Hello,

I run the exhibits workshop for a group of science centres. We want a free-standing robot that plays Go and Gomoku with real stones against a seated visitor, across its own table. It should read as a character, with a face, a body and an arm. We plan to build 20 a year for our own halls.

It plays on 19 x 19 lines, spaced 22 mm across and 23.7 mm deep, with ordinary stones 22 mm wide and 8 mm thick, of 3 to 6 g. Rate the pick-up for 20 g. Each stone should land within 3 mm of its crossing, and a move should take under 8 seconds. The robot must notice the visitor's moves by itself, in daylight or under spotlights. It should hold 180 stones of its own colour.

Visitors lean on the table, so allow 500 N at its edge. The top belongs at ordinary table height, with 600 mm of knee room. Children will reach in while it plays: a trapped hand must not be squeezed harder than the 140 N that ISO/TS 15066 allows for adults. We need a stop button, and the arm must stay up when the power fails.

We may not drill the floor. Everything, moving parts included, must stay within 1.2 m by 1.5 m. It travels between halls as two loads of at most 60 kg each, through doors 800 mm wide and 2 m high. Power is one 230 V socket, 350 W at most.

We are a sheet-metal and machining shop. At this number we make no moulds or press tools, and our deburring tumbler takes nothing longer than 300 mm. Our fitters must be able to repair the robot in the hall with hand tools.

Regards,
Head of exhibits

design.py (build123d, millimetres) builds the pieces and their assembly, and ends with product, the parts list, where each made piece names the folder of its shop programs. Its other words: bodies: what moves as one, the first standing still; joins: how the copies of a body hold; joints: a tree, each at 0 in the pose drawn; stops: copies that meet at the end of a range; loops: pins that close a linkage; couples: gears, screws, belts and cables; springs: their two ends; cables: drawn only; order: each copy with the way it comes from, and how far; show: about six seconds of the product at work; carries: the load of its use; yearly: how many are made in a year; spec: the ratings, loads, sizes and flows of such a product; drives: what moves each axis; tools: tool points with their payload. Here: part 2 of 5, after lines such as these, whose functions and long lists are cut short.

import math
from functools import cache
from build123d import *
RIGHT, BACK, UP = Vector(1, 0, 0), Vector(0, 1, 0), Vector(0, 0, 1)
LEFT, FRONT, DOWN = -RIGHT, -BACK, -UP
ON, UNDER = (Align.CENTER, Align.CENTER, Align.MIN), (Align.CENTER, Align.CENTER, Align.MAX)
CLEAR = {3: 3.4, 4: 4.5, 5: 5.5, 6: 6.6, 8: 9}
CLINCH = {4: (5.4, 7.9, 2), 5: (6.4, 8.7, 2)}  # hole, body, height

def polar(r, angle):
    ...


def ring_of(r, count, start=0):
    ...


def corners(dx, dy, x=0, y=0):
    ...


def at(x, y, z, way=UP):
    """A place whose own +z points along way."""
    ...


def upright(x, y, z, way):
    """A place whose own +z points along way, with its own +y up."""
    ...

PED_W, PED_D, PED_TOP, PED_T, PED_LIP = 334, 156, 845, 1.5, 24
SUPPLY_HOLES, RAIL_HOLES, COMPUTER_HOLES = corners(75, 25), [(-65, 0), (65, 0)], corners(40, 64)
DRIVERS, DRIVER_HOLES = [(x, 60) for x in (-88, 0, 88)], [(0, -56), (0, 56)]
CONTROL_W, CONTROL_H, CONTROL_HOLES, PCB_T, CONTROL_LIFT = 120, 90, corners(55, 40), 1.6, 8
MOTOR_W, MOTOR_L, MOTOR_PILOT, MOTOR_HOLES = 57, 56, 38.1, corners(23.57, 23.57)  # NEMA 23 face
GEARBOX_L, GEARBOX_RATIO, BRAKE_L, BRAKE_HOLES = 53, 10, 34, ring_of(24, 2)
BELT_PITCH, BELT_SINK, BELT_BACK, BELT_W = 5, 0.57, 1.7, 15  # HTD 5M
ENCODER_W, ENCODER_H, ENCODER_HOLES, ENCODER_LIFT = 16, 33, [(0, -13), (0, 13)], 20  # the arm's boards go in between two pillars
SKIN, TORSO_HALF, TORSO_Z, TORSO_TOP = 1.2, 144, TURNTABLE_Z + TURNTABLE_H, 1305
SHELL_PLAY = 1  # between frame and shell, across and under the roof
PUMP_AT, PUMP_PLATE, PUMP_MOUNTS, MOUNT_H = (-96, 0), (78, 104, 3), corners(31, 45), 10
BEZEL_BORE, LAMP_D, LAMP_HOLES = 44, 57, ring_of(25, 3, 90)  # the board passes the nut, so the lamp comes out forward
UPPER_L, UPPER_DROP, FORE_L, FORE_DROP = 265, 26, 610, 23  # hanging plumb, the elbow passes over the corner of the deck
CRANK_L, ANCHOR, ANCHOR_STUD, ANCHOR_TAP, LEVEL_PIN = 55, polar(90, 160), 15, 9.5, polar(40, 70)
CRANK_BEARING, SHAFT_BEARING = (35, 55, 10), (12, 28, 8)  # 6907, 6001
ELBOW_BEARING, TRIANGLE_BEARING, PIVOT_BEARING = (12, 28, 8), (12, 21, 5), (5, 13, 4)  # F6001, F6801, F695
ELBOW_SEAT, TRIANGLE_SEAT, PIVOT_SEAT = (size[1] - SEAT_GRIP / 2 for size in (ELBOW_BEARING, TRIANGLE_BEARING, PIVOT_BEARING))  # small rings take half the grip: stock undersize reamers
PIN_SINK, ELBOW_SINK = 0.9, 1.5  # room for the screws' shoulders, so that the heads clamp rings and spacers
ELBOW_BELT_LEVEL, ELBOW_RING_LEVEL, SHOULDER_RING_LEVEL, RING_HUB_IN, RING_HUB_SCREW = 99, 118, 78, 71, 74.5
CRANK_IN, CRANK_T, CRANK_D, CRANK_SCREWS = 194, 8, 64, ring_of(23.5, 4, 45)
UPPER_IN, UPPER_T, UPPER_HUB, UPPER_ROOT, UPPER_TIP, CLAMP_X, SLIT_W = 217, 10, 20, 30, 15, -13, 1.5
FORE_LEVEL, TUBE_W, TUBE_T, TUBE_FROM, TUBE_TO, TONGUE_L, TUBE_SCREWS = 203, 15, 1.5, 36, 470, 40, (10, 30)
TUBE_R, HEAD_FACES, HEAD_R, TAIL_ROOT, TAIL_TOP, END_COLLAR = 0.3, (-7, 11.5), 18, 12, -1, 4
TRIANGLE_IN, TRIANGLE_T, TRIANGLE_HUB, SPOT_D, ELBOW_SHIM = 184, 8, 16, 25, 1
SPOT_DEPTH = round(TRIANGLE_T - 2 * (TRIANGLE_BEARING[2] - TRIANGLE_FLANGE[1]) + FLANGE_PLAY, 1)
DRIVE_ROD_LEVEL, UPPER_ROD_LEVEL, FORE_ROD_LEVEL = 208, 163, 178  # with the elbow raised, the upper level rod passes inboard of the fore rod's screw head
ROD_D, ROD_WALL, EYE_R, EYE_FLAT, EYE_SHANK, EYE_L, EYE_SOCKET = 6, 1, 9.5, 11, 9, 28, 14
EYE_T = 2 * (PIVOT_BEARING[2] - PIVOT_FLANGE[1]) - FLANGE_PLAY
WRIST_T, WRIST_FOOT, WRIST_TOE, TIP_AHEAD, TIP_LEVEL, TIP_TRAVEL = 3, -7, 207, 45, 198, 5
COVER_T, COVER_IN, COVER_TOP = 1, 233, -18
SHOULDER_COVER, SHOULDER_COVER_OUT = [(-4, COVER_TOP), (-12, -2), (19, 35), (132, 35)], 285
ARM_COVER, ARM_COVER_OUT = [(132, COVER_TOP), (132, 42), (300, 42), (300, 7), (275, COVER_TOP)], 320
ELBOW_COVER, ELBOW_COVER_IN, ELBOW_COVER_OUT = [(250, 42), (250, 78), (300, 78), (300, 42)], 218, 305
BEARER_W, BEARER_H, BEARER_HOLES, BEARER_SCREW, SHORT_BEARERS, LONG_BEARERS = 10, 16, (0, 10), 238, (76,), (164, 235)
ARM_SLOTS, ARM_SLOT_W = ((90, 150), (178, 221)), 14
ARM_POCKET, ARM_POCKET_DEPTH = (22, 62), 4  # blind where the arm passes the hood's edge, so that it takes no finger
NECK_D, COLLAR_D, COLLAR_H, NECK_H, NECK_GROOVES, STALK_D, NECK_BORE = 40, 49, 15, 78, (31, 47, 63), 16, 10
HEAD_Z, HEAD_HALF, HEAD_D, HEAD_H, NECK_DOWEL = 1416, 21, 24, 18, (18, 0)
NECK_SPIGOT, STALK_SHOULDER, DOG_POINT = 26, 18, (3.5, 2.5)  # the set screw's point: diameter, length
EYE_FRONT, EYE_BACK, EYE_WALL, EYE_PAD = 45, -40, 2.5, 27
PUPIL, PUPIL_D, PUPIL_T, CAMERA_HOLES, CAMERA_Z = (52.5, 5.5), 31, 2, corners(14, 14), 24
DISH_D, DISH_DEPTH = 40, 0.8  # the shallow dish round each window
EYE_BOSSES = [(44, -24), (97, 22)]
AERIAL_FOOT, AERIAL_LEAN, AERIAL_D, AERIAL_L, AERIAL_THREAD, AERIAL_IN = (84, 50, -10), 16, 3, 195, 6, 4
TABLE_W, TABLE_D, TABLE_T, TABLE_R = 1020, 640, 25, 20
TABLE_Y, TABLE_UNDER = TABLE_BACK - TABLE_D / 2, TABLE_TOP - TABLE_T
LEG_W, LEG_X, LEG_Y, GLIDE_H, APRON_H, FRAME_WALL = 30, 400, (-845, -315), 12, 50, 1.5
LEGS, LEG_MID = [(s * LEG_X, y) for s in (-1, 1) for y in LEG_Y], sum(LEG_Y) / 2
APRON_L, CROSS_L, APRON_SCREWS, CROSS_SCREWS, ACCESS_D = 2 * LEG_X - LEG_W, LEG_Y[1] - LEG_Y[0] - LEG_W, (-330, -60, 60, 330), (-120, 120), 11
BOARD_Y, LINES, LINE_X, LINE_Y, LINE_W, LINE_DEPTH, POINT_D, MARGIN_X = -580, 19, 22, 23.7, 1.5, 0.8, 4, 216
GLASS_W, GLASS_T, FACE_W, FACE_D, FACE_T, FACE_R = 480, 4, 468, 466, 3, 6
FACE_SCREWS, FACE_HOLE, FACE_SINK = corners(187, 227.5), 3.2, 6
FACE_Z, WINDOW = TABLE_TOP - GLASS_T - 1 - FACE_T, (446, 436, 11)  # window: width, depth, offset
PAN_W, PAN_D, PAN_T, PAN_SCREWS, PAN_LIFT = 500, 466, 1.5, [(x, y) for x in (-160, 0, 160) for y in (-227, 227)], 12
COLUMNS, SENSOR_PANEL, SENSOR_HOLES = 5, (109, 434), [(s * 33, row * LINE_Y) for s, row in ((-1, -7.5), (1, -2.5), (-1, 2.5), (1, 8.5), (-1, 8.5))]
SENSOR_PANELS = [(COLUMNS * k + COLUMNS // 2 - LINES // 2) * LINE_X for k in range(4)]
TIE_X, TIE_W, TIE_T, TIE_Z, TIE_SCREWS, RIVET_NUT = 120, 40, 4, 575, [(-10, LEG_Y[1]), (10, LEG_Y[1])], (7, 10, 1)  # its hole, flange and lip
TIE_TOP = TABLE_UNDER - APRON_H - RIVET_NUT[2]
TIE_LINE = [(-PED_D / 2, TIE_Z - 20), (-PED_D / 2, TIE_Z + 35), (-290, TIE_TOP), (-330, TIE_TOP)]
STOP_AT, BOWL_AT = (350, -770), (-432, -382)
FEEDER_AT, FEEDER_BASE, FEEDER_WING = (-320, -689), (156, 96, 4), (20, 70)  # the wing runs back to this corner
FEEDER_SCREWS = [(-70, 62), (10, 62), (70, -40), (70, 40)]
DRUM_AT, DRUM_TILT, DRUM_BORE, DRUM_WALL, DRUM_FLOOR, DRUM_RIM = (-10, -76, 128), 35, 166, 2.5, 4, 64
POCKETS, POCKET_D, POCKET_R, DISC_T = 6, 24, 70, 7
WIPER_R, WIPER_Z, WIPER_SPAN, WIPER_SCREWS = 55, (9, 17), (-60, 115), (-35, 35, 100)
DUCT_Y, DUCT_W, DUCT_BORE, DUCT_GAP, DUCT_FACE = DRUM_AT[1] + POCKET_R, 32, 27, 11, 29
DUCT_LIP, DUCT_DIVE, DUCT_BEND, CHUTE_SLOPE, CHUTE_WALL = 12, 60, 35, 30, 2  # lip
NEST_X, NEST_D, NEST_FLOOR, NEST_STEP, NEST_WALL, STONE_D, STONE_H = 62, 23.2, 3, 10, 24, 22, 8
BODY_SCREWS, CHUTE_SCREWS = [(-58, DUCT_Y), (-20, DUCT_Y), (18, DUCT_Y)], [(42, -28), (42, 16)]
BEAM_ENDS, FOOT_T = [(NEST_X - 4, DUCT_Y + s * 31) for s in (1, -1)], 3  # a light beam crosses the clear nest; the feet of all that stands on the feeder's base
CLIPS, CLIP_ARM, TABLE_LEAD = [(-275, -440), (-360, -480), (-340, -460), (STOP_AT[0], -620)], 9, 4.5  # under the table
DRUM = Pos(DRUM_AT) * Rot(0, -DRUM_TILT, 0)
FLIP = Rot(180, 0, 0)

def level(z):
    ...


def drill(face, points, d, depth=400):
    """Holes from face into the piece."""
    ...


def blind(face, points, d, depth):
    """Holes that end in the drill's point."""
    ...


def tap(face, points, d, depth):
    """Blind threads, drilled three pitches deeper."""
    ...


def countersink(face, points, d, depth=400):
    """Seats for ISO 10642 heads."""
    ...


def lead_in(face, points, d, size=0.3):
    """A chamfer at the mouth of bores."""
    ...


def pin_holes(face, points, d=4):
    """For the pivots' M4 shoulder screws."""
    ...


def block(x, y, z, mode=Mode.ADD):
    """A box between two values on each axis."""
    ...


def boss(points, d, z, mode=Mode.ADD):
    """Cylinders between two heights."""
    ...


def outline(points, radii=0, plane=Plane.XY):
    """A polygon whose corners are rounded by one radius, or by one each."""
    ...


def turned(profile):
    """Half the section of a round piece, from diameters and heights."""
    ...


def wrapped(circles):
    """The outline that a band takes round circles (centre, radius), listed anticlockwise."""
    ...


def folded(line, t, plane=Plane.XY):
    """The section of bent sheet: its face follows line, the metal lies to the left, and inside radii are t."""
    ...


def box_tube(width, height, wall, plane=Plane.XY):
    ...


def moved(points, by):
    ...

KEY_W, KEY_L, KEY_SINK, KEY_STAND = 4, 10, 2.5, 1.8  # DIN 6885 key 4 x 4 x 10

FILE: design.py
def make_crank():
    with BuildPart() as crank:
        extrude(wrapped([((0, 0), CRANK_D / 2), ((CRANK_L, 0), 9)]), CRANK_T)
        top = level(CRANK_T)
        drill(top, [(0, 0)], CRANK_BEARING[0])
        pin_holes(top, [(CRANK_L, 0)])
        countersink(top, CRANK_SCREWS, 4)
    return crank.part


def make_anchor_post():
    h = UPPER_ROD_LEVEL - 6 - TORSO_HALF
    with BuildPart() as post:
        revolve(turned([(0, -ANCHOR_STUD), (4.6, -ANCHOR_STUD), (6, 0.7 - ANCHOR_STUD), (6, -2), (4.5, -2), (4.5, 0), (12, 0), (12, h - 0.5), (11, h), (0, h)]), Axis.Z)  # M6
        tap(level(h), [(0, 0)], 4, ANCHOR_TAP)
        lead_in(level(h), [(0, 0)], 4, PIN_SINK)
        for s in (-1, 1):
            block((5 * s, 7 * s), (-7, 7), (4, h), Mode.SUBTRACT)  # spanner flats
    return post.part


def upper_arm_blank():
    with BuildPart() as blank:
        with BuildSketch():
            heel, root, y = -18, UPPER_ROOT, UPPER_HUB - 5
            add(wrapped([((heel, -y), 5), ((root, -y), 5), ((UPPER_L, 0), UPPER_TIP), ((root, y), 5), ((heel, y), 5)]))
            for start, end in ARM_SLOTS:
                with Locations(((start + end) / 2, 0)):
                    SlotOverall(end - start, ARM_SLOT_W, mode=Mode.SUBTRACT)
        extrude(amount=UPPER_T)
    return blank.part


def arm_pocket():
    start, end = ARM_POCKET
    with BuildSketch() as pocket, Locations(((start + end) / 2, 0)):
        SlotOverall(end - start, ARM_SLOT_W)
    return pocket.sketch


def make_upper_arm():
    d = SHAFT_BEARING[0]
    with BuildPart() as arm:
        add(upper_arm_blank())
        top = level(UPPER_T)
        drill(top, [(0, 0)], d)
        block((0, d / 2 + KEY_STAND), (-KEY_W / 2, KEY_W / 2), (0, UPPER_T), Mode.SUBTRACT)  # keyway
        block((-30, 0), (-SLIT_W / 2, SLIT_W / 2), (0, UPPER_T), Mode.SUBTRACT)  # slit of the clamp
        drill(at(CLAMP_X, UPPER_HUB, UPPER_T / 2, BACK), [(0, 0)], 5)
        drill(at(CLAMP_X, UPPER_HUB, UPPER_T / 2, BACK), [(0, 0)], CLEAR[5], UPPER_HUB)
        extrude(arm_pocket(), ARM_POCKET_DEPTH, mode=Mode.SUBTRACT)
        drill(top, [(UPPER_L, 0)], 10)
        drill(at(UPPER_L, 0, 0, DOWN), [(0, 0)], ELBOW_BEARING[0], ELBOW_SINK)  # seat of the elbow screw's shoulder
        drill(top, [(x, y) for x in SHORT_BEARERS + LONG_BEARERS for y in BEARER_HOLES], 4)
    return arm.part


def make_elbow_triangle():
    with BuildPart() as plate:
        extrude(wrapped([((0, 0), TRIANGLE_HUB), (LEVEL_PIN, 8), (ANCHOR, 8)]), TRIANGLE_T)
        extrude(outline([(-66, 29), (-14, 13), (1, 32)], 3), TRIANGLE_T, mode=Mode.SUBTRACT)
        drill(FLIP, [(0, 0)], TRIANGLE_SEAT)
        drill(FLIP, [(0, 0)], SPOT_D, SPOT_DEPTH)  # leaves the flanges their play
        pin_holes(FLIP, [(x, -y) for x, y in (LEVEL_PIN, ANCHOR)])
    return plate.part


TONGUE = (TUBE_W - 2 * TUBE_T - 0.3) / 2  # it enters the tightest raw tube; epoxy fills the play
RELIEF_D, RELIEF_Y = 4, TONGUE + 0.5  # drilled corners let the tube up to its shoulder


def make_forearm_head():
    (low, high), w = HEAD_FACES, TUBE_W / 2
    with BuildPart() as head:
        with BuildSketch(level(low)) as shape:
            add(wrapped([((-CRANK_L, 0), 8), ((0, 0), TAIL_ROOT)]))
            add(wrapped([((0, 0), HEAD_R), ((TUBE_FROM - w, 0), w)]))
            add(outline([(0, -w), (TUBE_FROM, -w), (TUBE_FROM, w), (0, w)]))
            fillet(shape.vertices().filter_by_position(Axis.X, 0.1 - HEAD_R, -TAIL_ROOT / 2), 4)
        extrude(amount=high - low)
        block((-2 * CRANK_L, -HEAD_R), (-HEAD_R, HEAD_R), (TAIL_TOP, high), Mode.SUBTRACT)  # room for the drive rod's eye
        block((TUBE_FROM, TUBE_FROM + TONGUE_L), (-TONGUE, TONGUE), (-TONGUE, TONGUE))
        boss([(TUBE_FROM + RELIEF_D / 2, y) for y in (-RELIEF_Y, RELIEF_Y)], RELIEF_D, HEAD_FACES, Mode.SUBTRACT)
        drill(level(high), [(0, 0)], ELBOW_SEAT)
        pin_holes(level(TAIL_TOP), [(-CRANK_L, 0)])
        drill(level(high), [(TUBE_FROM + x, 0) for x in TUBE_SCREWS], 3)
    return head.part


TUBE_HOLES = [(x, 0) for s in TUBE_SCREWS for x in (TUBE_FROM + s, TUBE_TO - s)]


def make_forearm_tube():
    with BuildPart() as tube:
        with BuildSketch(Plane.YZ.offset(TUBE_FROM)):
            RectangleRounded(TUBE_W, TUBE_W, TUBE_R)
            Rectangle(TUBE_W - 2 * TUBE_T, TUBE_W - 2 * TUBE_T, mode=Mode.SUBTRACT)
        extrude(amount=TUBE_TO - TUBE_FROM)
        drill(level(TUBE_W / 2), TUBE_HOLES, CLEAR[3], TUBE_T)
    return tube.part


def make_forearm_end():
    w = TUBE_W / 2
    with BuildPart() as end:
        with BuildSketch(level(-TONGUE)):
            add(outline([(TUBE_TO, -w), (TUBE_TO + END_COLLAR, -w), (TUBE_TO + 12, -5), (FORE_L, -5), (FORE_L, 5), (TUBE_TO + 12, 5), (TUBE_TO + END_COLLAR, w), (TUBE_TO, w)]))
            add(wrapped([((FORE_L - 24, 0), 5), ((FORE_L, 0), EYE_R)]))
        extrude(amount=2 * TONGUE)
        block((TUBE_TO - TONGUE_L, TUBE_TO), (-TONGUE, TONGUE), (-TONGUE, TONGUE))
        for s in (-1, 1):
            block((TUBE_TO + END_COLLAR, FORE_L + 12), (-12, 12), (s * EYE_SHANK / 2, s * w), Mode.SUBTRACT)
            block((FORE_L - EYE_FLAT, FORE_L + 12), (-12, 12), (s * EYE_T / 2, s * w), Mode.SUBTRACT)
        boss([(TUBE_TO - RELIEF_D / 2, y) for y in (-RELIEF_Y, RELIEF_Y)], RELIEF_D, (-w, w), Mode.SUBTRACT)
        drill(level(w), [(FORE_L, 0)], PIVOT_SEAT)
        drill(level(w), [(TUBE_TO - x, 0) for x in TUBE_SCREWS], 3)
    return end.part


def rod_eye_outline():
    half = EYE_SHANK / 2
    with BuildSketch() as shape:
        add(wrapped([((0, 0), EYE_R), ((14, 0), half)]))
        add(outline([(0, -half), (EYE_L, -half), (EYE_L, half), (0, half)]))
    return shape.sketch


def make_rod_eye():
    half = EYE_SHANK / 2
    with BuildPart() as eye:
        extrude(rod_eye_outline(), half, both=True)
        for s in (-1, 1):
            block((-12, EYE_FLAT), (-12, 12), (s * EYE_T / 2, s * half), Mode.SUBTRACT)
        drill(level(half), [(0, 0)], PIVOT_SEAT)
        blind(at(EYE_L, 0, 0, RIGHT), [(0, 0)], ROD_D + 0.1, EYE_SOCKET + 1)  # the rod floats in it while it is bonded, on a jig whose two pins set the link's length and lay both eyes parallel
    return eye.part


def rod(span, bore):
    with BuildPart() as bar:
        with BuildSketch(Plane.YZ.offset(EYE_L - EYE_SOCKET)):
            Circle(ROD_D / 2)
            if bore:
                Circle(bore / 2, mode=Mode.SUBTRACT)
        extrude(amount=span - 2 * (EYE_L - EYE_SOCKET))
    return bar.part


def make_drive_rod():
    return rod(UPPER_L, 0)


def make_upper_level_rod():
    return rod(UPPER_L, ROD_D - 2 * ROD_WALL)


def make_fore_level_rod():
    return rod(FORE_L, ROD_D - 2 * ROD_WALL)


SPACERS = {"short": (7.5, 5.1, 2), "long": (7.5, 5.1, 12), "level": (7.5, 5.1, 17), "elbow": (16, 12.1, 5.9)}  # outside, bore, length


def spacer(kind):
    outside, bore, length = SPACERS[kind]
    with BuildPart() as sleeve:
        revolve(turned([(bore, 0), (outside, 0), (outside, length), (bore, length)]), Axis.Z)
    return sleeve.part


def make_short_spacer():
    return spacer("short")


def make_long_spacer():
    return spacer("long")


def make_level_spacer():
    return spacer("level")


def make_elbow_spacer():
    return spacer("elbow")


def make_wrist_bracket():
    root, a, b = WRIST_FOOT + 2 * WRIST_T, TIP_AHEAD - 11, TIP_AHEAD + 11
    with BuildPart() as bracket:
        with BuildSketch():
            add(wrapped([((0, 0), 8), (LEVEL_PIN, 8)]))
            add(outline([(0, -4), (20, 5), (a, 5), (a, root), (b, root), (b, 9), (LEVEL_PIN[0] + 5, LEVEL_PIN[1] + 6), LEVEL_PIN], [0, 3, 2, 0, 0, 3, 0, 0]))
        extrude(amount=WRIST_T)
        extrude(outline([(12, 13), (41, 13), (17, 30)], 2), WRIST_T, mode=Mode.SUBTRACT)
        extrude(folded([(root + 1, 0), (WRIST_FOOT, 0), (WRIST_FOOT, WRIST_TOE - TRIANGLE_IN)][::-1], WRIST_T, Plane.YZ.offset(a)), b - a)
        pin_holes(level(WRIST_T), [(0, 0)], 4.1)
        pin_holes(FLIP, [(LEVEL_PIN[0], -LEVEL_PIN[1])], 4.1)
        drill(at(TIP_AHEAD, WRIST_FOOT, TIP_LEVEL - TRIANGLE_IN, FRONT), [(0, 0)], 8.2, WRIST_T)
    return bracket.part


SLEEVE_Z, SLEEVE_L, PLUNGER_D, SPRING_D, SPRING_WIRE, SPRING_L = -4, 14, 5, 7, 0.45, 9
COLLAR_Z = SLEEVE_Z - SPRING_L


def make_tip_sleeve():
    with BuildPart() as sleeve:
        revolve(turned([(PLUNGER_D, 0), (7, 0), (8, 0.5), (8, SLEEVE_L - 0.5), (7, SLEEVE_L), (PLUNGER_D, SLEEVE_L)]), Axis.Z)  # M8 x 1
    return sleeve.part


def make_plunger():
    d, top, stop = PLUNGER_D - 0.05, SLEEVE_Z + SLEEVE_L, SLEEVE_Z - TIP_TRAVEL
    with BuildPart() as plunger:
        revolve(turned([(2, COLLAR_Z - 6), (3.8, COLLAR_Z - 6), (4.8, COLLAR_Z - 4.3), (4.8, COLLAR_Z - 4), (4, COLLAR_Z - 4), (4, COLLAR_Z - 2), (8, COLLAR_Z - 2), (8, COLLAR_Z), (5.6, COLLAR_Z), (5.6, stop), (d, stop), (d, top),
                        (4, top), (4, top + 0.75), (d, top + 0.75), (d, top + 2), (3.6, top + 2), (3.6, top + 6), (4.2, top + 6), (4.2, top + 6.3), (3, top + 9),
                        (2, top + 9)]), Axis.Z)  # cup and hose push over the barbs
    return plunger.part


def make_tip_spring():
    bore = SPRING_D - 2 * SPRING_WIRE
    with BuildPart() as spring:
        revolve(turned([(bore, 0), (SPRING_D, 0), (SPRING_D, SPRING_L), (bore, SPRING_L)]), Axis.Z)
    return spring.part


def cover_wall(line, width, screws=()):
    with BuildPart() as wall:
        extrude(folded(line[::-1], COVER_T), width - COVER_T)
        for x in screws:
            drill(at(x, max(y for _, y in line), BEARER_SCREW - COVER_IN, BACK), [(0, 0)], CLEAR[3], COVER_T)
    return wall.part


def cover_lid(shape, width, span, screws):
    """The outer side of a cover, with its top folded over between the ends of span."""
    root = COVER_TOP + 2 * COVER_T
    with BuildPart() as lid:
        extrude(outline(shape, 2 * COVER_T, level(width - COVER_T)), COVER_T)
        block((-50, 400), (-50, root), (0, width), Mode.SUBTRACT)
        extrude(folded([(root + 1, width), (COVER_TOP, width), (COVER_TOP, 0)], COVER_T, Plane.YZ.offset(span[0])), span[1] - span[0])
        for x in screws:
            drill(at(x, COVER_TOP, BEARER_SCREW - COVER_IN, FRONT), [(0, 0)], CLEAR[3], COVER_T)
    return lid.part


def make_shoulder_cover():
    return cover_wall(SHOULDER_COVER, SHOULDER_COVER_OUT - COVER_IN, SHORT_BEARERS)


def make_shoulder_cover_lid():
    end = SHOULDER_COVER[-1][0]
    return cover_lid([*SHOULDER_COVER, (end, COVER_TOP)], SHOULDER_COVER_OUT - COVER_IN, (SHOULDER_COVER[0][0] + 1, end), SHORT_BEARERS)


def make_arm_cover():
    return cover_wall(ARM_COVER, ARM_COVER_OUT - COVER_IN, LONG_BEARERS)


def make_arm_cover_lid():
    return cover_lid(ARM_COVER, ARM_COVER_OUT - COVER_IN, (ARM_COVER[0][0] + COVER_T, ARM_COVER[-1][0] - COVER_T), LONG_BEARERS)


def make_elbow_cover():
    return cover_wall(ELBOW_COVER, ELBOW_COVER_OUT - ELBOW_COVER_IN)


def make_elbow_cover_lid():
    with BuildPart() as lid:
        extrude(outline(ELBOW_COVER, [0, 2 * COVER_T, 2 * COVER_T, 0]), COVER_T)
    return lid.part


def bearer(underside):
    ends = (COVER_TOP + COVER_T, underside - COVER_T)
    with BuildPart() as bar:
        block((-BEARER_W / 2, BEARER_W / 2), ends, (0, BEARER_H))
        drill(level(BEARER_H), [(0, y) for y in BEARER_HOLES], CLEAR[4])
        for y, way in zip(ends, (FRONT, BACK)):
            tap(at(0, y, BEARER_SCREW - UPPER_IN - UPPER_T, way), [(0, 0)], 3, 7)
    return bar.part


def make_short_bearer():
    return bearer(SHOULDER_COVER[-1][1])


def make_long_bearer():
    return bearer(ARM_COVER[1][1])


# ================================================================ head
def make_neck():
    """Its spigot stands on the neck plate, through the roof; the head sits on the stalk's shoulder."""
    seat, top = (HEAD_Z + s * HEAD_H / 2 - TORSO_TOP for s in (-1, 1))
    stalk, foot = STALK_D - 0.04, -SKIN - SHELL_PLAY
    grooves = [p for z in NECK_GROOVES for p in ((NECK_D, z - 1), (NECK_D - 3, z - 1), (NECK_D - 3, z + 1), (NECK_D, z + 1))]
    with BuildPart() as neck:
        revolve(turned([(NECK_BORE, foot - 18), (STALK_D - 2, foot - 18), (STALK_D, foot - 17), (STALK_D, foot - 3), (STALK_D - 2.2, foot - 3), (STALK_D - 2.2, foot), (NECK_SPIGOT, foot),
                        (NECK_SPIGOT, 0), (COLLAR_D, 0), (COLLAR_D, COLLAR_H - 1), (COLLAR_D - 2, COLLAR_H), (NECK_D, COLLAR_H), *grooves, (NECK_D, NECK_H - 1), (NECK_D - 2, NECK_H),
                        (STALK_SHOULDER, NECK_H), (STALK_SHOULDER, seat), (stalk, seat), (stalk, top - 0.5), (stalk - 1, top), (NECK_BORE, top)]), Axis.Z)  # M16 x 1.5 below the spigot
        drill(at(STALK_D, 0, HEAD_Z - TORSO_TOP, RIGHT), [(0, 0)], 8)  # way for the camera leads
        drill(at(0, STALK_D / 2, HEAD_Z - TORSO_TOP, BACK), [(0, 0)], DOG_POINT[0] + 0.1, STALK_D / 2)  # the set screw's point locks the head in it
        blind(at(*NECK_DOWEL, 0, DOWN), [(0, 0)], 4.1, 6)
    return neck.part


def make_head_bracket():
    with BuildPart() as bracket:
        Box(2 * HEAD_HALF, HEAD_D, HEAD_H)
        chamfer(bracket.edges().filter_by(Axis.X), 1)
        drill(level(HEAD_H / 2), [(0, 0)], STALK_D)
        for way in (RIGHT, LEFT):
            drill(at(*way * HEAD_HALF, way), [(0, 0)], 10, HEAD_HALF)  # M10 x 1
        drill(at(0, HEAD_D / 2, 0, BACK), [(0, 0)], 5, HEAD_D / 2)
    return bracket.part


def eye_section(inset=0):
    with BuildSketch() as section:
        with BuildLine():
            Polyline((46, -32), (13, -31), (32.5, 47), (53, 47), (113, 28))
            ThreePointArc((113, 28), (91, -14), (46, -32))
        make_face()
        fillet(section.vertices().sort_by(Axis.X)[0], 7)
        fillet(section.vertices().sort_by(Axis.X)[-1], 5)
        if inset:
            offset(amount=-inset, kind=Kind.INTERSECTION)
    return section.sketch


def brow_section():
    with BuildSketch() as section:
        with BuildLine():
            Polyline((125, 21), (112, 25.5), (53, 44.5), (33, 45))
            Spline((33, 45), (34, 53), (45, 59), (70, 55), (100, 44), (120, 33), (128, 25), (125, 21))
        make_face()
    return section.sketch


AERIAL = Pos(AERIAL_FOOT) * at(0, 0, 0, Vector(*polar(1, 90 - AERIAL_LEAN), 0))
CAMERA_SCREWS = moved(CAMERA_HOLES, PUPIL)


@cache
def make_left_eye():
    """The eye on the robot's left; the hood is one piece with it."""
    inside = EYE_FRONT - 4
    with BuildPart() as eye:
        extrude(level(EYE_BACK) * eye_section(), EYE_FRONT - EYE_BACK, dir=UP)
        fillet(eye.edges().group_by(Axis.Z)[-1], 3)
        add(brow())
        extrude(level(EYE_BACK) * eye_section(EYE_WALL), inside - EYE_BACK, dir=UP, mode=Mode.SUBTRACT)
        block((HEAD_HALF - 1, EYE_PAD), (-12, 9), (-16, 16))  # pad of the pivot
        block((0, HEAD_HALF), (-10, 10), (-13, 13), Mode.SUBTRACT)
        drill(at(EYE_PAD, 0, 0, RIGHT), [(0, 0)], 10.4, 10)
        boss(CAMERA_SCREWS, 5, (CAMERA_Z, inside))
        boss(EYE_BOSSES, 8, (EYE_BACK, inside))
        drill(level(EYE_FRONT), [PUPIL], PUPIL_D + 0.4, PUPIL_T)
        drill(level(EYE_FRONT), [PUPIL], PUPIL_D - 5, 4)
        with Locations((*PUPIL, EYE_FRONT)):
            Cone(PUPIL_D / 2, DISH_D / 2, DISH_DEPTH, align=UNDER, mode=Mode.SUBTRACT)
        for points, z, d in ((CAMERA_SCREWS, CAMERA_Z, 1.7), (EYE_BOSSES, EYE_BACK, 2.3)):
            boss(points, d, (z, z + 10), Mode.SUBTRACT)
        with Locations(AERIAL):
            Cylinder(4.5, MOUNT_H + 10, align=UNDER)
        drill(AERIAL * Pos(0, 0, 4), [(0, 0)], 15, MOUNT_H + 4)  # well for a rubber mount, on which the antenna gives to a knock
        drill(AERIAL, [(0, 0)], 4, MOUNT_H + 8)
    return eye.part


def brow():
    with BuildPart() as hood:
        extrude(level(EYE_BACK) * brow_section(), EYE_FRONT + 9 - EYE_BACK, dir=UP)
        fillet(hood.edges().group_by(Axis.Z)[-1].sort_by(SortBy.LENGTH)[-1], 2)
    return hood.part


def make_right_eye():
    with BuildPart() as eye:
        add(mirror(make_left_eye(), Plane.YZ, mode=Mode.PRIVATE))
    return eye.part


@cache
def make_left_eye_back():
    with BuildPart() as back:
        extrude(level(EYE_BACK) * eye_section(), 3, dir=DOWN)
        fillet(back.edges().group_by(Axis.Z)[0], 2)
        drill(level(EYE_BACK), EYE_BOSSES, 3.2)
    return back.part


def make_right_eye_back():
    with BuildPart() as back:
        add(mirror(make_left_eye_back(), Plane.YZ, mode=Mode.PRIVATE))
    return back.part


def make_antenna():
    with BuildPart() as wire:
        Cylinder(AERIAL_D / 2, AERIAL_L, align=ON)  # M3 at its foot
        chamfer(wire.edges().filter_by(GeomType.CIRCLE), 0.5)
    return wire.part


# ================================================================ table, board and feeder
TABLE_UNDER_SCREWS = {"apron": [(x, y) for y in LEG_Y for x in APRON_SCREWS], "cross": [(s * LEG_X, LEG_MID + y) for s in (-1, 1) for y in CROSS_SCREWS],
                      "pan": moved(PAN_SCREWS, (0, BOARD_Y)), "clip": moved(CLIPS, (CLIP_ARM, 0))}
STOP_SCREWS, FEEDER_LEAD = moved([(-40, 0), (40, 0)], STOP_AT), (FEEDER_AT[0] - 30, FEEDER_AT[1] + 84)
LEAD_HOLE, PILOT_D, TOP_PILOT, UNDER_PILOT, FACE_PILOT_D, FACE_PILOT = 12, 3, 16, 14, 2.2, 19
RECESSES, RECESS_R = [(GLASS_W + 3, GLASS_W + 3, 0, TABLE_T - GLASS_T), (FACE_W + 2, FACE_D + 2, 0, FACE_Z - TABLE_UNDER), (*WINDOW, 0)], 6.5  # width, depth, offset, floor


def make_table_top():
    with BuildPart() as table:
        with BuildSketch(), Locations((0, TABLE_Y)):
            RectangleRounded(TABLE_W, TABLE_D, TABLE_R)
        extrude(amount=TABLE_T)
        for w, d, x, floor in RECESSES:
            with BuildSketch(level(floor)), Locations((x, BOARD_Y)):
                RectangleRounded(w, d, RECESS_R)
            extrude(amount=TABLE_T, mode=Mode.SUBTRACT)
        drill(level(TABLE_T), [STOP_AT, FEEDER_LEAD], LEAD_HOLE)
        blind(level(TABLE_T), STOP_SCREWS + moved(FEEDER_SCREWS, FEEDER_AT), PILOT_D, TOP_PILOT)
        blind(level(TABLE_T), moved(FACE_SCREWS, (0, BOARD_Y)), FACE_PILOT_D, FACE_PILOT)
        blind(FLIP, [(x, -y) for points in TABLE_UNDER_SCREWS.values() for x, y in points], PILOT_D, UNDER_PILOT)
    return table.part


def make_table_leg():
    with BuildPart() as leg:
        extrude(box_tube(LEG_W, LEG_W, FRAME_WALL), TABLE_UNDER - GLIDE_H)
    return leg.part


def frame_rail(height, length, screws):
    """Along x, with its top on z = 0; the top's screws go in through its lower wall."""
    with BuildPart() as rail:
        extrude(box_tube(LEG_W, height, FRAME_WALL, Plane((0, 0, -height / 2), x_dir=BACK, z_dir=RIGHT)), length / 2, both=True)
        drill(level(0), [(x, 0) for x in screws], CLEAR[4], FRAME_WALL)
        drill(at(0, 0, -height, DOWN), [(x, 0) for x in screws], ACCESS_D, FRAME_WALL)
    return rail.part


def make_front_apron():
    return frame_rail(APRON_H, APRON_L, APRON_SCREWS)


TIE_NUTS = [(s * TIE_X + x, y) for s in (-1, 1) for x, y in TIE_SCREWS]


def make_rear_apron():
    with BuildPart() as apron:
        add(make_front_apron())
        drill(at(0, 0, -APRON_H, DOWN), [(x, 0) for x, _ in TIE_NUTS], RIVET_NUT[0], FRAME_WALL)
    return apron.part


def make_cross_rail():
    return frame_rail(LEG_W, CROSS_L, CROSS_SCREWS)


CROSSINGS = [((i - LINES // 2) * LINE_X, (j - LINES // 2) * LINE_Y) for i in range(LINES) for j in range(LINES)]


def make_board_face():
    with BuildPart() as face:
        with BuildSketch():
            RectangleRounded(FACE_W, FACE_D, FACE_R)
        extrude(amount=FACE_T)
        with Locations(level(FACE_T)), Locations(*FACE_SCREWS):
            CounterSinkHole(FACE_HOLE / 2, FACE_SINK / 2, counter_sink_angle=90)
        with BuildSketch(level(FACE_T)):  # the lines that the game is read by
            with GridLocations(2 * MARGIN_X, 1, 2, 1):
                Rectangle(LINE_W, FACE_D)
            with GridLocations(LINE_X, 1, LINES, 1):
                Rectangle(LINE_W, (LINES - 1) * LINE_Y)
            with GridLocations(1, LINE_Y, 1, LINES):
                Rectangle((LINES - 1) * LINE_X, LINE_W)
        extrude(amount=-LINE_DEPTH, mode=Mode.SUBTRACT)
        drill(level(FACE_T), CROSSINGS, POINT_D)  # a lamp and a light sensor lie under each
    return face.part


PAN_POSTS = [p for x in SENSOR_PANELS for p in moved(SENSOR_HOLES, (x, 0))]


def make_board_pan():
    with BuildPart() as pan:
        with BuildSketch():
            RectangleRounded(PAN_W, PAN_D, 6)
            with Locations(*[(x, PANEL_SOCKET_Y) for x in SENSOR_PANELS]):
                RectangleRounded(44, 24, 4, mode=Mode.SUBTRACT)
        extrude(amount=PAN_T)
        drill(level(PAN_T), PAN_SCREWS, CLEAR[4])
        drill(level(PAN_T), PAN_POSTS, 4.2)
    return pan.part


def make_table_tie():
    with BuildPart() as tie:
        extrude(folded(TIE_LINE, TIE_T, Plane.YZ), TIE_W / 2, both=True)
        drill(upright(0, -PED_D / 2, 0, BACK), [(0, TIE_Z)], CLEAR[5], TIE_T)
        drill(level(TIE_TOP), TIE_SCREWS, CLEAR[5], TIE_T)
    return tie.part


def make_feeder_base():
    w, d, t = FEEDER_BASE
    x, y = FEEDER_WING
    with BuildPart() as base:
        extrude(outline([(-w / 2, -d / 2), (w / 2, -d / 2), (w / 2, d / 2), (x, d / 2), (x, y), (-w / 2, y)], 4), t)
        drill(level(t), FEEDER_SCREWS, CLEAR[4])
        drill(level(t), CHUTE_SCREWS + BEAM_ENDS, 3)
        countersink(FLIP, [(x, -y) for x, y in BODY_SCREWS], 3)
    return base.part


FEED_MOTOR_HOLES = [(-8.5, 0), (8.5, 0)]  # 25 mm gear motor
DUCT_SIDE = Plane.XZ.offset(-DUCT_Y)
WIPER_PLACES = [Rot(0, 0, angle) * at(DRUM_BORE / 2, 0, sum(WIPER_Z) / 2, RIGHT) for angle in WIPER_SCREWS]


def chute_floor(x, above=0):
    """A point of the chute's floor, or of the plane that far above it."""
    slope = math.radians(CHUTE_SLOPE)
    return (x, NEST_FLOOR + NEST_STEP + (NEST_X - NEST_D / 2 - x) * math.tan(slope) + above / math.cos(slope))


def duct_section():
    """The stone's way, seen from the side: it dives from the drum's floor, and bends round to the chute."""
    lip = Vector(*DRUM_AT[::2]) + polar(DUCT_LIP, DRUM_TILT) + polar(DUCT_GAP / 2, DUCT_DIVE + 90)
    dive, mouth, run = Vector(polar(1, DUCT_DIVE)), Vector(chute_floor(DUCT_FACE, DUCT_GAP / 2)), Vector(polar(1, -CHUTE_SLOPE))
    corner = lip + dive * (mouth - lip).cross(run).Z / dive.cross(run).Z
    with BuildSketch() as section:
        with BuildLine():
            FilletPolyline(lip + dive * 10, corner, mouth + run * 10, radius=DUCT_BEND)
        trace(line_width=DUCT_GAP)
    return DUCT_SIDE * section.sketch


def make_feeder_body():
    """A leaning drum, whose disc lifts stones singly over the top and lets them into the duct head first."""
    left, outside = BODY_SCREWS[0][0] - 7, DRUM_BORE / 2 + DRUM_WALL
    nose = DUCT_LIP - DUCT_GAP / math.sin(math.radians(DUCT_DIVE - DRUM_TILT)) - 4.5
    with BuildPart() as body:
        block((left, DUCT_FACE), (DUCT_Y - DUCT_W / 2, DUCT_Y + DUCT_W / 2), (0, DRUM_AT[2] + DRUM_RIM))
        for window in ([(left + 6, 11), (DUCT_FACE - 8, 11), chute_floor(DUCT_FACE - 8, -5), chute_floor(left + 6, -15)], [(-12, 77), (DUCT_FACE - 6, 57), (DUCT_FACE - 6, 130)]):
            extrude(outline(window, 2, DUCT_SIDE), DUCT_W, both=True, mode=Mode.SUBTRACT)
        split(bisect_by=Plane(DRUM * Pos(0, 0, -DRUM_FLOOR)), keep=Keep.BOTTOM)
        with Locations(DRUM * Pos(0, 0, -DRUM_FLOOR)):
            Cylinder(outside, DRUM_BORE, align=ON)
        with Locations(DRUM * Pos(nose / 2, POCKET_R, 0)):
            Box(2 * DUCT_W - 4, DUCT_W, DRUM_FLOOR, align=UNDER)
        with Locations(DRUM):
            Cylinder(DRUM_BORE / 2, DRUM_BORE, align=ON, mode=Mode.SUBTRACT)
        split(bisect_by=level(DRUM_AT[2] + DRUM_RIM), keep=Keep.BOTTOM)
        with BuildPart(mode=Mode.SUBTRACT):
            extrude(duct_section(), DUCT_BORE / 2, both=True)
            with Locations(DRUM * Pos(nose, POCKET_R, 0)):
                Box(10, DUCT_BORE, 2.1, align=(Align.MIN, Align.CENTER, Align.MAX))  # blunts the nose of the duct's roof
            split(bisect_by=Plane(DRUM), keep=Keep.BOTTOM)
        drill(DRUM, [(0, 0)], 7.4, DRUM_FLOOR)
        countersink(DRUM, FEED_MOTOR_HOLES, 3, DRUM_FLOOR)
        for place in WIPER_PLACES:
            drill(DRUM * place * Pos(0, 0, DRUM_WALL + 1), [(0, 0)], 3.2, DRUM_WALL + 2)
        boss(BODY_SCREWS, 4, (0, 8), Mode.SUBTRACT)
    return body.part

def make_feeder_disc():
    with BuildPart() as disc:
        with BuildSketch():
            Circle(DRUM_BORE / 2 - 1)
            with PolarLocations(POCKET_R + POCKET_D / 2, POCKETS):
                SlotCenterToCenter(POCKET_D, POCKET_D, mode=Mode.SUBTRACT)  # open to the wall, where the last stones lie
        extrude(amount=DISC_T)
        with BuildSketch():
            Circle(2.1)
            with Locations((2.6, 0)):
                Rectangle(2, 5, mode=Mode.SUBTRACT)  # bonded on the motor's shaft, and driven by its flat
        extrude(amount=DISC_T, mode=Mode.SUBTRACT)
    return disc.part


def make_feeder_wiper():
    """Sweeps riders off the pockets, and roofs them until they have passed the duct."""
    (start, end), wall = WIPER_SPAN, DRUM_BORE / 2
    with BuildPart() as wiper:
        with BuildSketch(level(WIPER_Z[0])):
            with BuildLine():
                ThreePointArc(polar(wall, start), polar(wall, 0), polar(wall, end))
                Line(polar(wall, end), polar(WIPER_R, end))
                ThreePointArc(polar(WIPER_R, end), polar(WIPER_R, end / 2), polar(WIPER_R, 0))
                ThreePointArc(polar(WIPER_R, 0), polar(66, start / 2), polar(wall - 1.2, start))
                Line(polar(wall - 1.2, start), polar(wall, start))
            make_face()
        extrude(amount=WIPER_Z[1] - WIPER_Z[0])
        for place in WIPER_PLACES:
            drill(place, [(0, 0)], 2.3, 9)
    return wiper.part


def make_feeder_chute():
    x, y, end = DUCT_FACE + 0.5, DUCT_Y, NEST_X + NEST_D / 2 + CHUTE_WALL
    half, roof = DUCT_BORE / 2 + 0.3, DUCT_GAP + CHUTE_WALL
    brow = NEST_X - NEST_D / 2 + (chute_floor(NEST_X - NEST_D / 2, roof)[1] - NEST_WALL) / math.tan(math.radians(CHUTE_SLOPE))
    with BuildPart() as chute:
        extrude(outline([(x, 0), (end, 0), (end, NEST_WALL), (brow, NEST_WALL), chute_floor(x, roof + 0.5)], plane=DUCT_SIDE), half + CHUTE_WALL, both=True)
        with BuildPart(mode=Mode.SUBTRACT):
            extrude(outline([chute_floor(x, -0.3), chute_floor(x + 5), chute_floor(NEST_X), (NEST_X, NEST_WALL), (brow, NEST_WALL), chute_floor(brow, DUCT_GAP), chute_floor(x, DUCT_GAP + 0.5)],
                            plane=DUCT_SIDE), half, both=True)  # its mouth is a little wider than the duct
            extrude(outline([(x, y - half), (NEST_X, y - NEST_D / 2), (NEST_X, y + NEST_D / 2), (x, y + half)]), 2 * NEST_WALL, mode=Mode.INTERSECT)
        boss([(NEST_X, y)], NEST_D, (NEST_FLOOR, 2 * NEST_WALL), Mode.SUBTRACT)  # nest where the cup finds its stone
        for ear_x, ear_y in CHUTE_SCREWS:
            block((ear_x - 5, ear_x + 5), (y, ear_y + math.copysign(5, ear_y - y)), (0, FOOT_T))
        drill(level(FOOT_T), CHUTE_SCREWS, CLEAR[3], FOOT_T)
    return chute.part


# ================================================================ circuit boards
def circuit_board(width, height, holes):
    with BuildPart() as board:
        with BuildSketch():
            RectangleRounded(width, height, 2) if height else Circle(width / 2)
        extrude(amount=PCB_T)
        drill(level(PCB_T), holes, 3.2)
    return board.part


# Where the keyed sockets stand; all plugs go in square to their board.
PICO_AT, SOCKET_H, PANEL_SOCKET_Y, PANEL_SOCKET_X = (-35, 18), 6, 8.5 * LINE_Y, LINE_X / 2
MOTION_SOCKETS = {"link": (-8, 37), "encoder": (14, 37), "fan": (38, 37), "board": (51, 20), "feeder": (51, 2), "stone": (51, -14), "brake": (51, -27),
                  "power": (-40, -36), "stop": (-22, -37), "waist": (-4, -37), "shoulder": (14, -37), "elbow": (32, -37)}
TORSO_SOCKETS = {"speaker": (-15, 37), "shoulder encoder": (3, 37), "elbow encoder": (25, 37), "lamp": (44, 37), "shoulder brake": (51, 20), "elbow brake": (51, 4),
                 "power": (-40, -36), "link": (-22, -37), "valve": (-4, -37), "pump": (12, -37), "vacuum": (30, -37)}


def make_motion_board():
    return circuit_board(CONTROL_W, CONTROL_H, CONTROL_HOLES)


def make_torso_board():
    return circuit_board(CONTROL_W, CONTROL_H, CONTROL_HOLES)


def make_encoder_board():
    return circuit_board(ENCODER_W, ENCODER_H, ENCODER_HOLES)


def make_lamp_board():
    return circuit_board(LAMP_D, 0, LAMP_HOLES)


def make_sensor_panel():
    return circuit_board(*SENSOR_PANEL, SENSOR_HOLES)


# ================================================================ standard parts
def hexagon(flats, z, mode=Mode.ADD):
    with BuildSketch() as shape:
        RegularPolygon(flats / 2, 6, major_radius=False)
    extrude(level(min(z)) * shape.sketch, abs(z[1] - z[0]), dir=UP, mode=mode)


HEADS = {3: (5.5, 5.7, 2.5), 4: (7, 7.6, 3), 5: (8.5, 9.5, 4), 6: (10, 10.5, 5), 8: (13, 14, 6)}  # cap head, button head, key
NUTS = {"ISO4032 M4": (7, 3.2), "ISO4032 M10": (16, 8.4), "ISO10511 M4": (7, 5), "ISO4035 M8x1": (13, 4), "ISO4035 M10x1": (16, 5),
        "ISO4035 M16x1.5": (24, 8), "ISO7040 M6": (10, 7)}


@cache
def standard(name):
    """A screw, nut or pin, from its name."""
    kind, size = name.split()
    d, length = ([float(v) for v in size.lstrip("M").split("x")] + [0])[:2]
    cap, button, key = HEADS.get(d, (0, 0, 0))
    shank = [(d, 0.12 * d - length), (0.76 * d, -length), (0, -length)]
    with BuildPart() as part:
        if kind == "ISO4762":
            revolve(turned([(0, d), (cap - 0.2 * d, d), (cap, 0.9 * d), (cap, 0), (d, 0), *shank]), Axis.Z)
            hexagon(key, (0.45 * d, d), Mode.SUBTRACT)
        elif kind == "ISO7380":
            revolve(turned([(0, 0.55 * d), (0.8 * d, 0.55 * d), (0.91 * button, 0.22 * d), (button, 0.08 * d), (button, 0), (d, 0), *shank]), Axis.Z)
            hexagon(0.62 * d, (0.2 * d, d), Mode.SUBTRACT)
        elif kind == "ISO10642":
            revolve(turned([(0, 0), (2.24 * d, 0), (d, -0.62 * d), *shank]), Axis.Z)
            hexagon(0.62 * d, (-0.44 * d, 0), Mode.SUBTRACT)
        elif kind == "ISO4026":
            revolve(turned([(0, 0), (d, 0), *shank]), Axis.Z)
            hexagon(d / 2, (-0.45 * d, 0), Mode.SUBTRACT)
        elif kind in ("ISO7045", "TAPPING"):
            point = [(d, 0.8 * d - length), (0.2 * d, -length), (0, -length)]
            revolve(turned([(0, 0.8 * d), (1.1 * d, 0.8 * d), (1.87 * d, 0.36 * d), (1.87 * d, 0), (d, 0), *(point if kind == "TAPPING" else shank)]), Axis.Z)
            for x, y in ((0.45 * d, 0.1 * d), (0.1 * d, 0.45 * d)):
                block((-x, x), (-y, y), (0.4 * d, d), Mode.SUBTRACT)
        elif kind == "WOOD":
            revolve(turned([(0, 0), (2 * d, 0), (d, -d / 2), (d, 1.2 * d - length), (0.3, -length), (0, -length)]), Axis.Z)
            hexagon(0.7 * d, (-0.4 * d, 0), Mode.SUBTRACT)
        elif kind == "ISO2338":
            revolve(turned([(0, 0), (0.8 * d, 0), (d, 0.1 * d), (d, length - 0.1 * d), (0.8 * d, length), (0, length)]), Axis.Z)
        elif kind == "CLINCH":
            hole, body, h = CLINCH[d]
            revolve(turned([(d, -0.9), (hole, -0.9), (hole, 0), (body, 0), (body, h), (d, h)]), Axis.Z)
        elif kind == "STANDOFF":
            revolve(turned([(d, 0), (d + 1.2, 0), (d + 1.2, length), (d, length)]), Axis.Z)
        elif kind == "INSERT":
            revolve(turned([(d, 0), (d + 1, 0), (d + 1, -length), (d, -length)]), Axis.Z)
        elif kind == "DIN6799":
            revolve(turned([(d, 0), (9, 0), (9, 0.7), (d, 0.7)]), Axis.Z)
            block((0, 9), (-1.65, 1.65), (0, 1), Mode.SUBTRACT)
        else:
            flats, h = NUTS[name]
            hexagon(flats, (0, h))
            revolve(turned([(d, 0), (flats, 0), (1.16 * flats, 0.06 * flats), (1.16 * flats, h - 0.06 * flats), (flats, h), (d, h)]), Axis.Z, mode=Mode.INTERSECT)
    return part.part


@cache
def round_part(*profile):
    with BuildPart() as part:
        revolve(turned(profile), Axis.Z)
    return part.part


def inner_ring(size):
    d, outside, w = size
    land, edge = d + 0.32 * (outside - d), 0.04 * w
    return round_part((d + 2 * edge, 0), (land, 0), (land, 0.25 * w), (land - 0.12 * w, w / 2), (land, 0.75 * w), (land, w), (d + 2 * edge, w), (d, w - edge), (d, edge))


def outer_ring(size, flange=None):
    """With its shields set back from the faces, and the row of balls as a bead in the inner raceway."""
    d, outside, w = size
    shield, land, edge = d + 0.32 * (outside - d) + 0.4, outside - 0.25 * (outside - d), 0.04 * w
    rim = [(flange[0], 0), flange, (outside, flange[1])] if flange else [(outside - 2 * edge, 0), (outside, edge)]
    return round_part((shield, 0.3), (land, 0.3), (land, 0), *rim, (outside, w - edge), (outside - 2 * edge, w), (land, w), (land, w - 0.3), (shield, w - 0.3),
                      (shield, 0.75 * w), (shield - 0.36 - 0.12 * w, w / 2), (shield, 0.25 * w))


def locknut(d, outside, h):
    """A slotted bearing nut; its small face is on z = 0."""
    with BuildPart() as nut:
        revolve(turned([(d, 0), (d + 6, 0), (outside, 3), (outside, h), (d, h)]), Axis.Z)
        with PolarLocations(outside / 2, 4):
            Box(4, 5, h, align=ON, mode=Mode.SUBTRACT)
    return nut.part


@cache
def hex_post(d, flats, length, stud):
    with BuildPart() as post:
        hexagon(flats, (0, length))
        boss([(0, 0)], d, (-stud, 0))
        drill(level(length), [(0, 0)], d, 2 * d)
    return post.part


@cache
def shoulder_screw(d, length, thread, head, thread_l=8):
    tip = -length - thread_l
    with BuildPart() as screw:
        revolve(turned([(0, 3), (head - 0.6, 3), (head, 2.7), (head, 0), (d, 0), (d, -length), (thread, -length), (thread, tip + 0.5), (thread - 1, tip), (0, tip)]), Axis.Z)
        hexagon(d / 2 + 0.5, (0.6, 3), Mode.SUBTRACT)
    return screw.part


def dog_screw():
    """ISO 4028 M5 x 6, with its shoulder on z = 0."""
    d, length = DOG_POINT
    with BuildPart() as screw:
        revolve(turned([(0, 6 - length), (5, 6 - length), (5, 0), (d, 0), (d, -length), (0, -length)]), Axis.Z)
        hexagon(2.5, (1.5, 6), Mode.SUBTRACT)
    return screw.part


def rivet_nut():
    """M5, set in a wall whose face is on z = 0."""
    hole, flange, lip = RIVET_NUT
    return round_part((5, lip), (flange, lip), (flange, 0), (hole, 0), (hole, -9), (5, -9))


def slot_nut():
    """M6, for an 8 mm slot; the rail's face is on z = 0."""
    half = [(3.9, 1.2), (3.9, 2.2), (7, 2.2), (7, 5.4), (4, 8.6)]
    with BuildPart() as nut:
        extrude(outline(half + [(-y, z) for y, z in half[::-1]], plane=Plane.YZ), 8, both=True)
        drill(level(9), [(0, 0)], 6)
    return nut.part


def parallel_key():
    with BuildPart() as key:
        with BuildSketch():
            SlotOverall(KEY_L, KEY_W)
        extrude(amount=KEY_W)
    return key.part


def motor_stator():
    """NEMA 23, 56 long, with its face on z = 0."""
    half = MOTOR_W / 2
    with BuildPart() as motor:
        with BuildSketch():
            RectangleRounded(MOTOR_W, MOTOR_W, 4)
        extrude(amount=-MOTOR_L)
        for x, y in MOTOR_HOLES:
            block((0.8 * x, 1.3 * x), (0.8 * y, 1.3 * y), (-MOTOR_L, -5), Mode.SUBTRACT)
        boss([(0, 0)], MOTOR_PILOT, (0, 1.6))
        boss([(0, 0)], 30.6, (-44.5, -11.5), Mode.SUBTRACT)
        drill(level(2), [(0, 0)], 8.1)
        drill(level(0), MOTOR_HOLES, CLEAR[4])
        boss(BRAKE_HOLES, 3, (-MOTOR_L, 8 - MOTOR_L), Mode.SUBTRACT)
        block((-7, 7), (-half - 6, -half), (-52, -42))  # socket
    return motor.part


def motor_rotor():
    with BuildPart() as rotor:
        boss([(0, 0)], 8, (-MOTOR_L - 20, 24))
        boss([(0, 0)], 30, (-44, -12))
        for z in ((4, 24), (-MOTOR_L - 20, -MOTOR_L - 3)):
            block((3.5, 5), (-4, 4), z, Mode.SUBTRACT)
    return rotor.part


def flatted_bore(z):
    """For the motor's 8 mm shaft with its flat."""
    with BuildSketch() as bore:
        Circle(4)
        with Locations((4.5, 0)):
            Rectangle(2, 8, mode=Mode.SUBTRACT)
    extrude(level(min(z)) * bore.sketch, abs(z[1] - z[0]), dir=UP, mode=Mode.SUBTRACT)


def brake_body():
    with BuildPart() as brake:
        revolve(turned([(30, 0), (56, 0), (56, 1 - BRAKE_L), (54, -BRAKE_L), (0, -BRAKE_L), (0, -22), (10, -22), (10, -14.2), (40.2, -14.2), (40.2, -9.8), (30, -9.8)]), Axis.Z)
        drill(level(0), BRAKE_HOLES, CLEAR[3])
        block((-5, 5), (-33, -27), (-30, -22))  # socket
    return brake.part


def brake_disc():
    with BuildPart() as disc:
        boss([(0, 0)], 40, (-14, -10))
        boss([(0, 0)], 18, (-10, -4))
        flatted_bore((-14, -4))
    return disc.part


def gearbox_case():
    with BuildPart() as case:
        boss([(0, 0)], MOTOR_W - 1, (-GEARBOX_L, 0))
        for z in (0, 12 - GEARBOX_L):
            with BuildSketch(level(z)):
                RectangleRounded(MOTOR_W, MOTOR_W, 4)
            extrude(amount=-12)
        boss([(0, 0)], MOTOR_PILOT, (0, 2))
        revolve(turned([(0, 2), (14.1, 2), (14.1, -14), (44, -14), (44, -30), (24, -30), (24, 2 - GEARBOX_L), (MOTOR_PILOT + 0.04, 2 - GEARBOX_L), (MOTOR_PILOT + 0.04, -GEARBOX_L), (0, -GEARBOX_L)]),
                Axis.Z, mode=Mode.SUBTRACT)
        for z in ((-10, 0), (-GEARBOX_L, 10 - GEARBOX_L)):
            boss(MOTOR_HOLES, 4, z, Mode.SUBTRACT)
    return case.part


def gearbox_output():
    with BuildPart() as carrier:
        revolve(turned([(0, 32), (13, 32), (14, 31.5), (14, -14.1), (43.8, -14.1), (43.8, -20), (0, -20)]), Axis.Z)
        boss(ring_of(12, 3), 17, (-27, -20))  # planets
        block((4, 9), (-2.5, 2.5), (10, 30))  # DIN 6885 key 5 x 5
    return carrier.part


def gearbox_input():
    with BuildPart() as sun:
        boss([(0, 0)], 23.9, (5 - GEARBOX_L, -27.5))
        boss([(0, 0)], 6, (-27.5, -20.2))
        flatted_bore((5 - GEARBOX_L, 24 - GEARBOX_L))
    return sun.part


def tip_radius(teeth):
    return teeth * BELT_PITCH / 2 / math.pi - BELT_SINK


def pulley(teeth, bore, hub, hub_l, screw, pinion=False):
    """HTD 5M, about the belt's middle; its hub is on +z and its set screw on +x. Only a pinion has flanges and a keyway, so the belt slides on to the other wheel."""
    r, half = tip_radius(teeth), BELT_W / 2 + 1
    face = half + pinion
    with BuildPart() as wheel:
        with BuildSketch():
            Circle(r)
            with PolarLocations(r - 0.6, teeth):
                Circle(1.55, mode=Mode.SUBTRACT)
        extrude(amount=half, both=True)
        for z in ((-face, -half), (half, face)) * pinion:
            boss([(0, 0)], round(2 * r + 5), z)
        boss([(0, 0)], hub, (face, face + hub_l))
        drill(level(50), [(0, 0)], bore)
        drill(at(hub, 0, face + hub_l / 2, RIGHT), [(0, 0)], screw, hub)
        if pinion:
            block((-2.5, 2.5), (0, bore / 2 + 2.3), (-50, 50), Mode.SUBTRACT)
    return wheel.part


def belt(teeth, other_teeth, centres):
    with BuildPart() as loop:
        for grow, mode in ((BELT_BACK, Mode.ADD), (0, Mode.SUBTRACT)):
            extrude(wrapped([((0, 0), tip_radius(teeth) + grow), ((centres, 0), tip_radius(other_teeth) + grow)]), BELT_W / 2, both=True, mode=mode)
    return loop.part


COUPLING_IN, COUPLING_OUT, COUPLING_HUB = 29, RING_HUB_IN - 1, 14


def coupling():
    """Two keyed clamp hubs and a steel bellows, which takes 0.2 of offset and 1.5 degrees."""
    a, b = COUPLING_IN + COUPLING_HUB, COUPLING_OUT - COUPLING_HUB
    folds = [(d, a + (b - a) * (k + step) / 7) for k in range(7) for d in [(31, 38)[k % 2]] for step in (0, 1)]
    with BuildPart() as sleeve:
        revolve(turned([(14, COUPLING_IN), (40, COUPLING_IN), (40, a), *folds, (40, b), (40, COUPLING_OUT), (12, COUPLING_OUT), (12, b), (28, b), (28, a), (14, a)]), Axis.Z)
        block((0, 9.3), (-2.5, 2.5), (COUPLING_IN, a), Mode.SUBTRACT)
        block((0, 7.8), (-KEY_W / 2, KEY_W / 2), (b, COUPLING_OUT), Mode.SUBTRACT)
        for z, way in ((COUPLING_IN, 1), (COUPLING_OUT, -1)):
            block((-21, 0), (-0.75, 0.75), (z, z + way * (COUPLING_HUB - 3)), Mode.SUBTRACT)
            with Locations(at(-13, 4, z + way * 5.5, BACK)):  # its own clamp screws
                Cylinder(3.8, 16, align=ON, mode=Mode.SUBTRACT)
                Cylinder(3.5, 4, align=ON)
                Cylinder(2, 11, align=UNDER)
    return sleeve.part


def power_supply():
    with BuildPart() as supply:
        Box(215, 115, 30, align=ON)
        block((-107.5, -93), (-48, 48), (16, 30), Mode.SUBTRACT)  # terminals
        with Locations(level(16)), Locations(*[(-100, 9.5 * k) for k in range(-4, 5)]):
            Cylinder(3, 2, align=ON)
        drill(level(30), [(55, 15)], 56, 2)  # fan
        boss(SUPPLY_HOLES, 4, (0, 5), Mode.SUBTRACT)
    return supply.part


def stepper_driver():
    with BuildPart() as driver:
        Box(75, 118, 4, align=ON)
        block((-37.5, 26), (-51, 51), (4, 34))
        for y in (-24, 26):
            block((26, 37), (y - 20, y + 20), (4, 22))  # plugs
        drill(level(4), DRIVER_HOLES, CLEAR[4], 4)
    return driver.part


def computer():
    with BuildPart() as box:
        Box(110, 138, 2, align=ON)
        block((-55, 55), (-57, 57), (2, 36))
        with Locations(level(36)), GridLocations(8, 1, 13, 1):
            Box(3, 114, 6, align=ON)
        drill(level(2), COMPUTER_HOLES, CLEAR[4], 2)
    return box.part


def din_rail():
    """EN 60715, 35 x 7.5."""
    half = [(13.5, 0), (13.5, 6.5), (17.5, 6.5), (17.5, 7.5), (12.5, 7.5), (12.5, 1)]
    with BuildPart() as rail:
        extrude(outline(half + [(-y, z) for y, z in half[::-1]], plane=Plane.YZ), 75, both=True)
        drill(level(1), RAIL_HOLES, CLEAR[4], 1)
    return rail.part


def rail_module(width, height, depth):
    with BuildPart() as module:
        block((-width / 2, width / 2), (-height / 2, height / 2), (4.5, 0.7 * depth))
        block((-width / 2, width / 2), (-height / 4, height / 4), (0.7 * depth, depth))
        block((-width, width), (-17.5, 17.5), (6.5, 7.5), Mode.SUBTRACT)
        block((-width, width), (-16.8, 16.8), (4.5, 6.5), Mode.SUBTRACT)
    return module.part


def fan():
    with BuildPart() as frame:
        with BuildSketch():
            RectangleRounded(60, 60, 4)
            Circle(28.5, mode=Mode.SUBTRACT)
            Circle(12)
            with PolarLocations(20, 7):
                Rectangle(18, 7, rotation=20)
        extrude(amount=-15)
        drill(level(0), corners(25, 25), 4)
    return frame.part
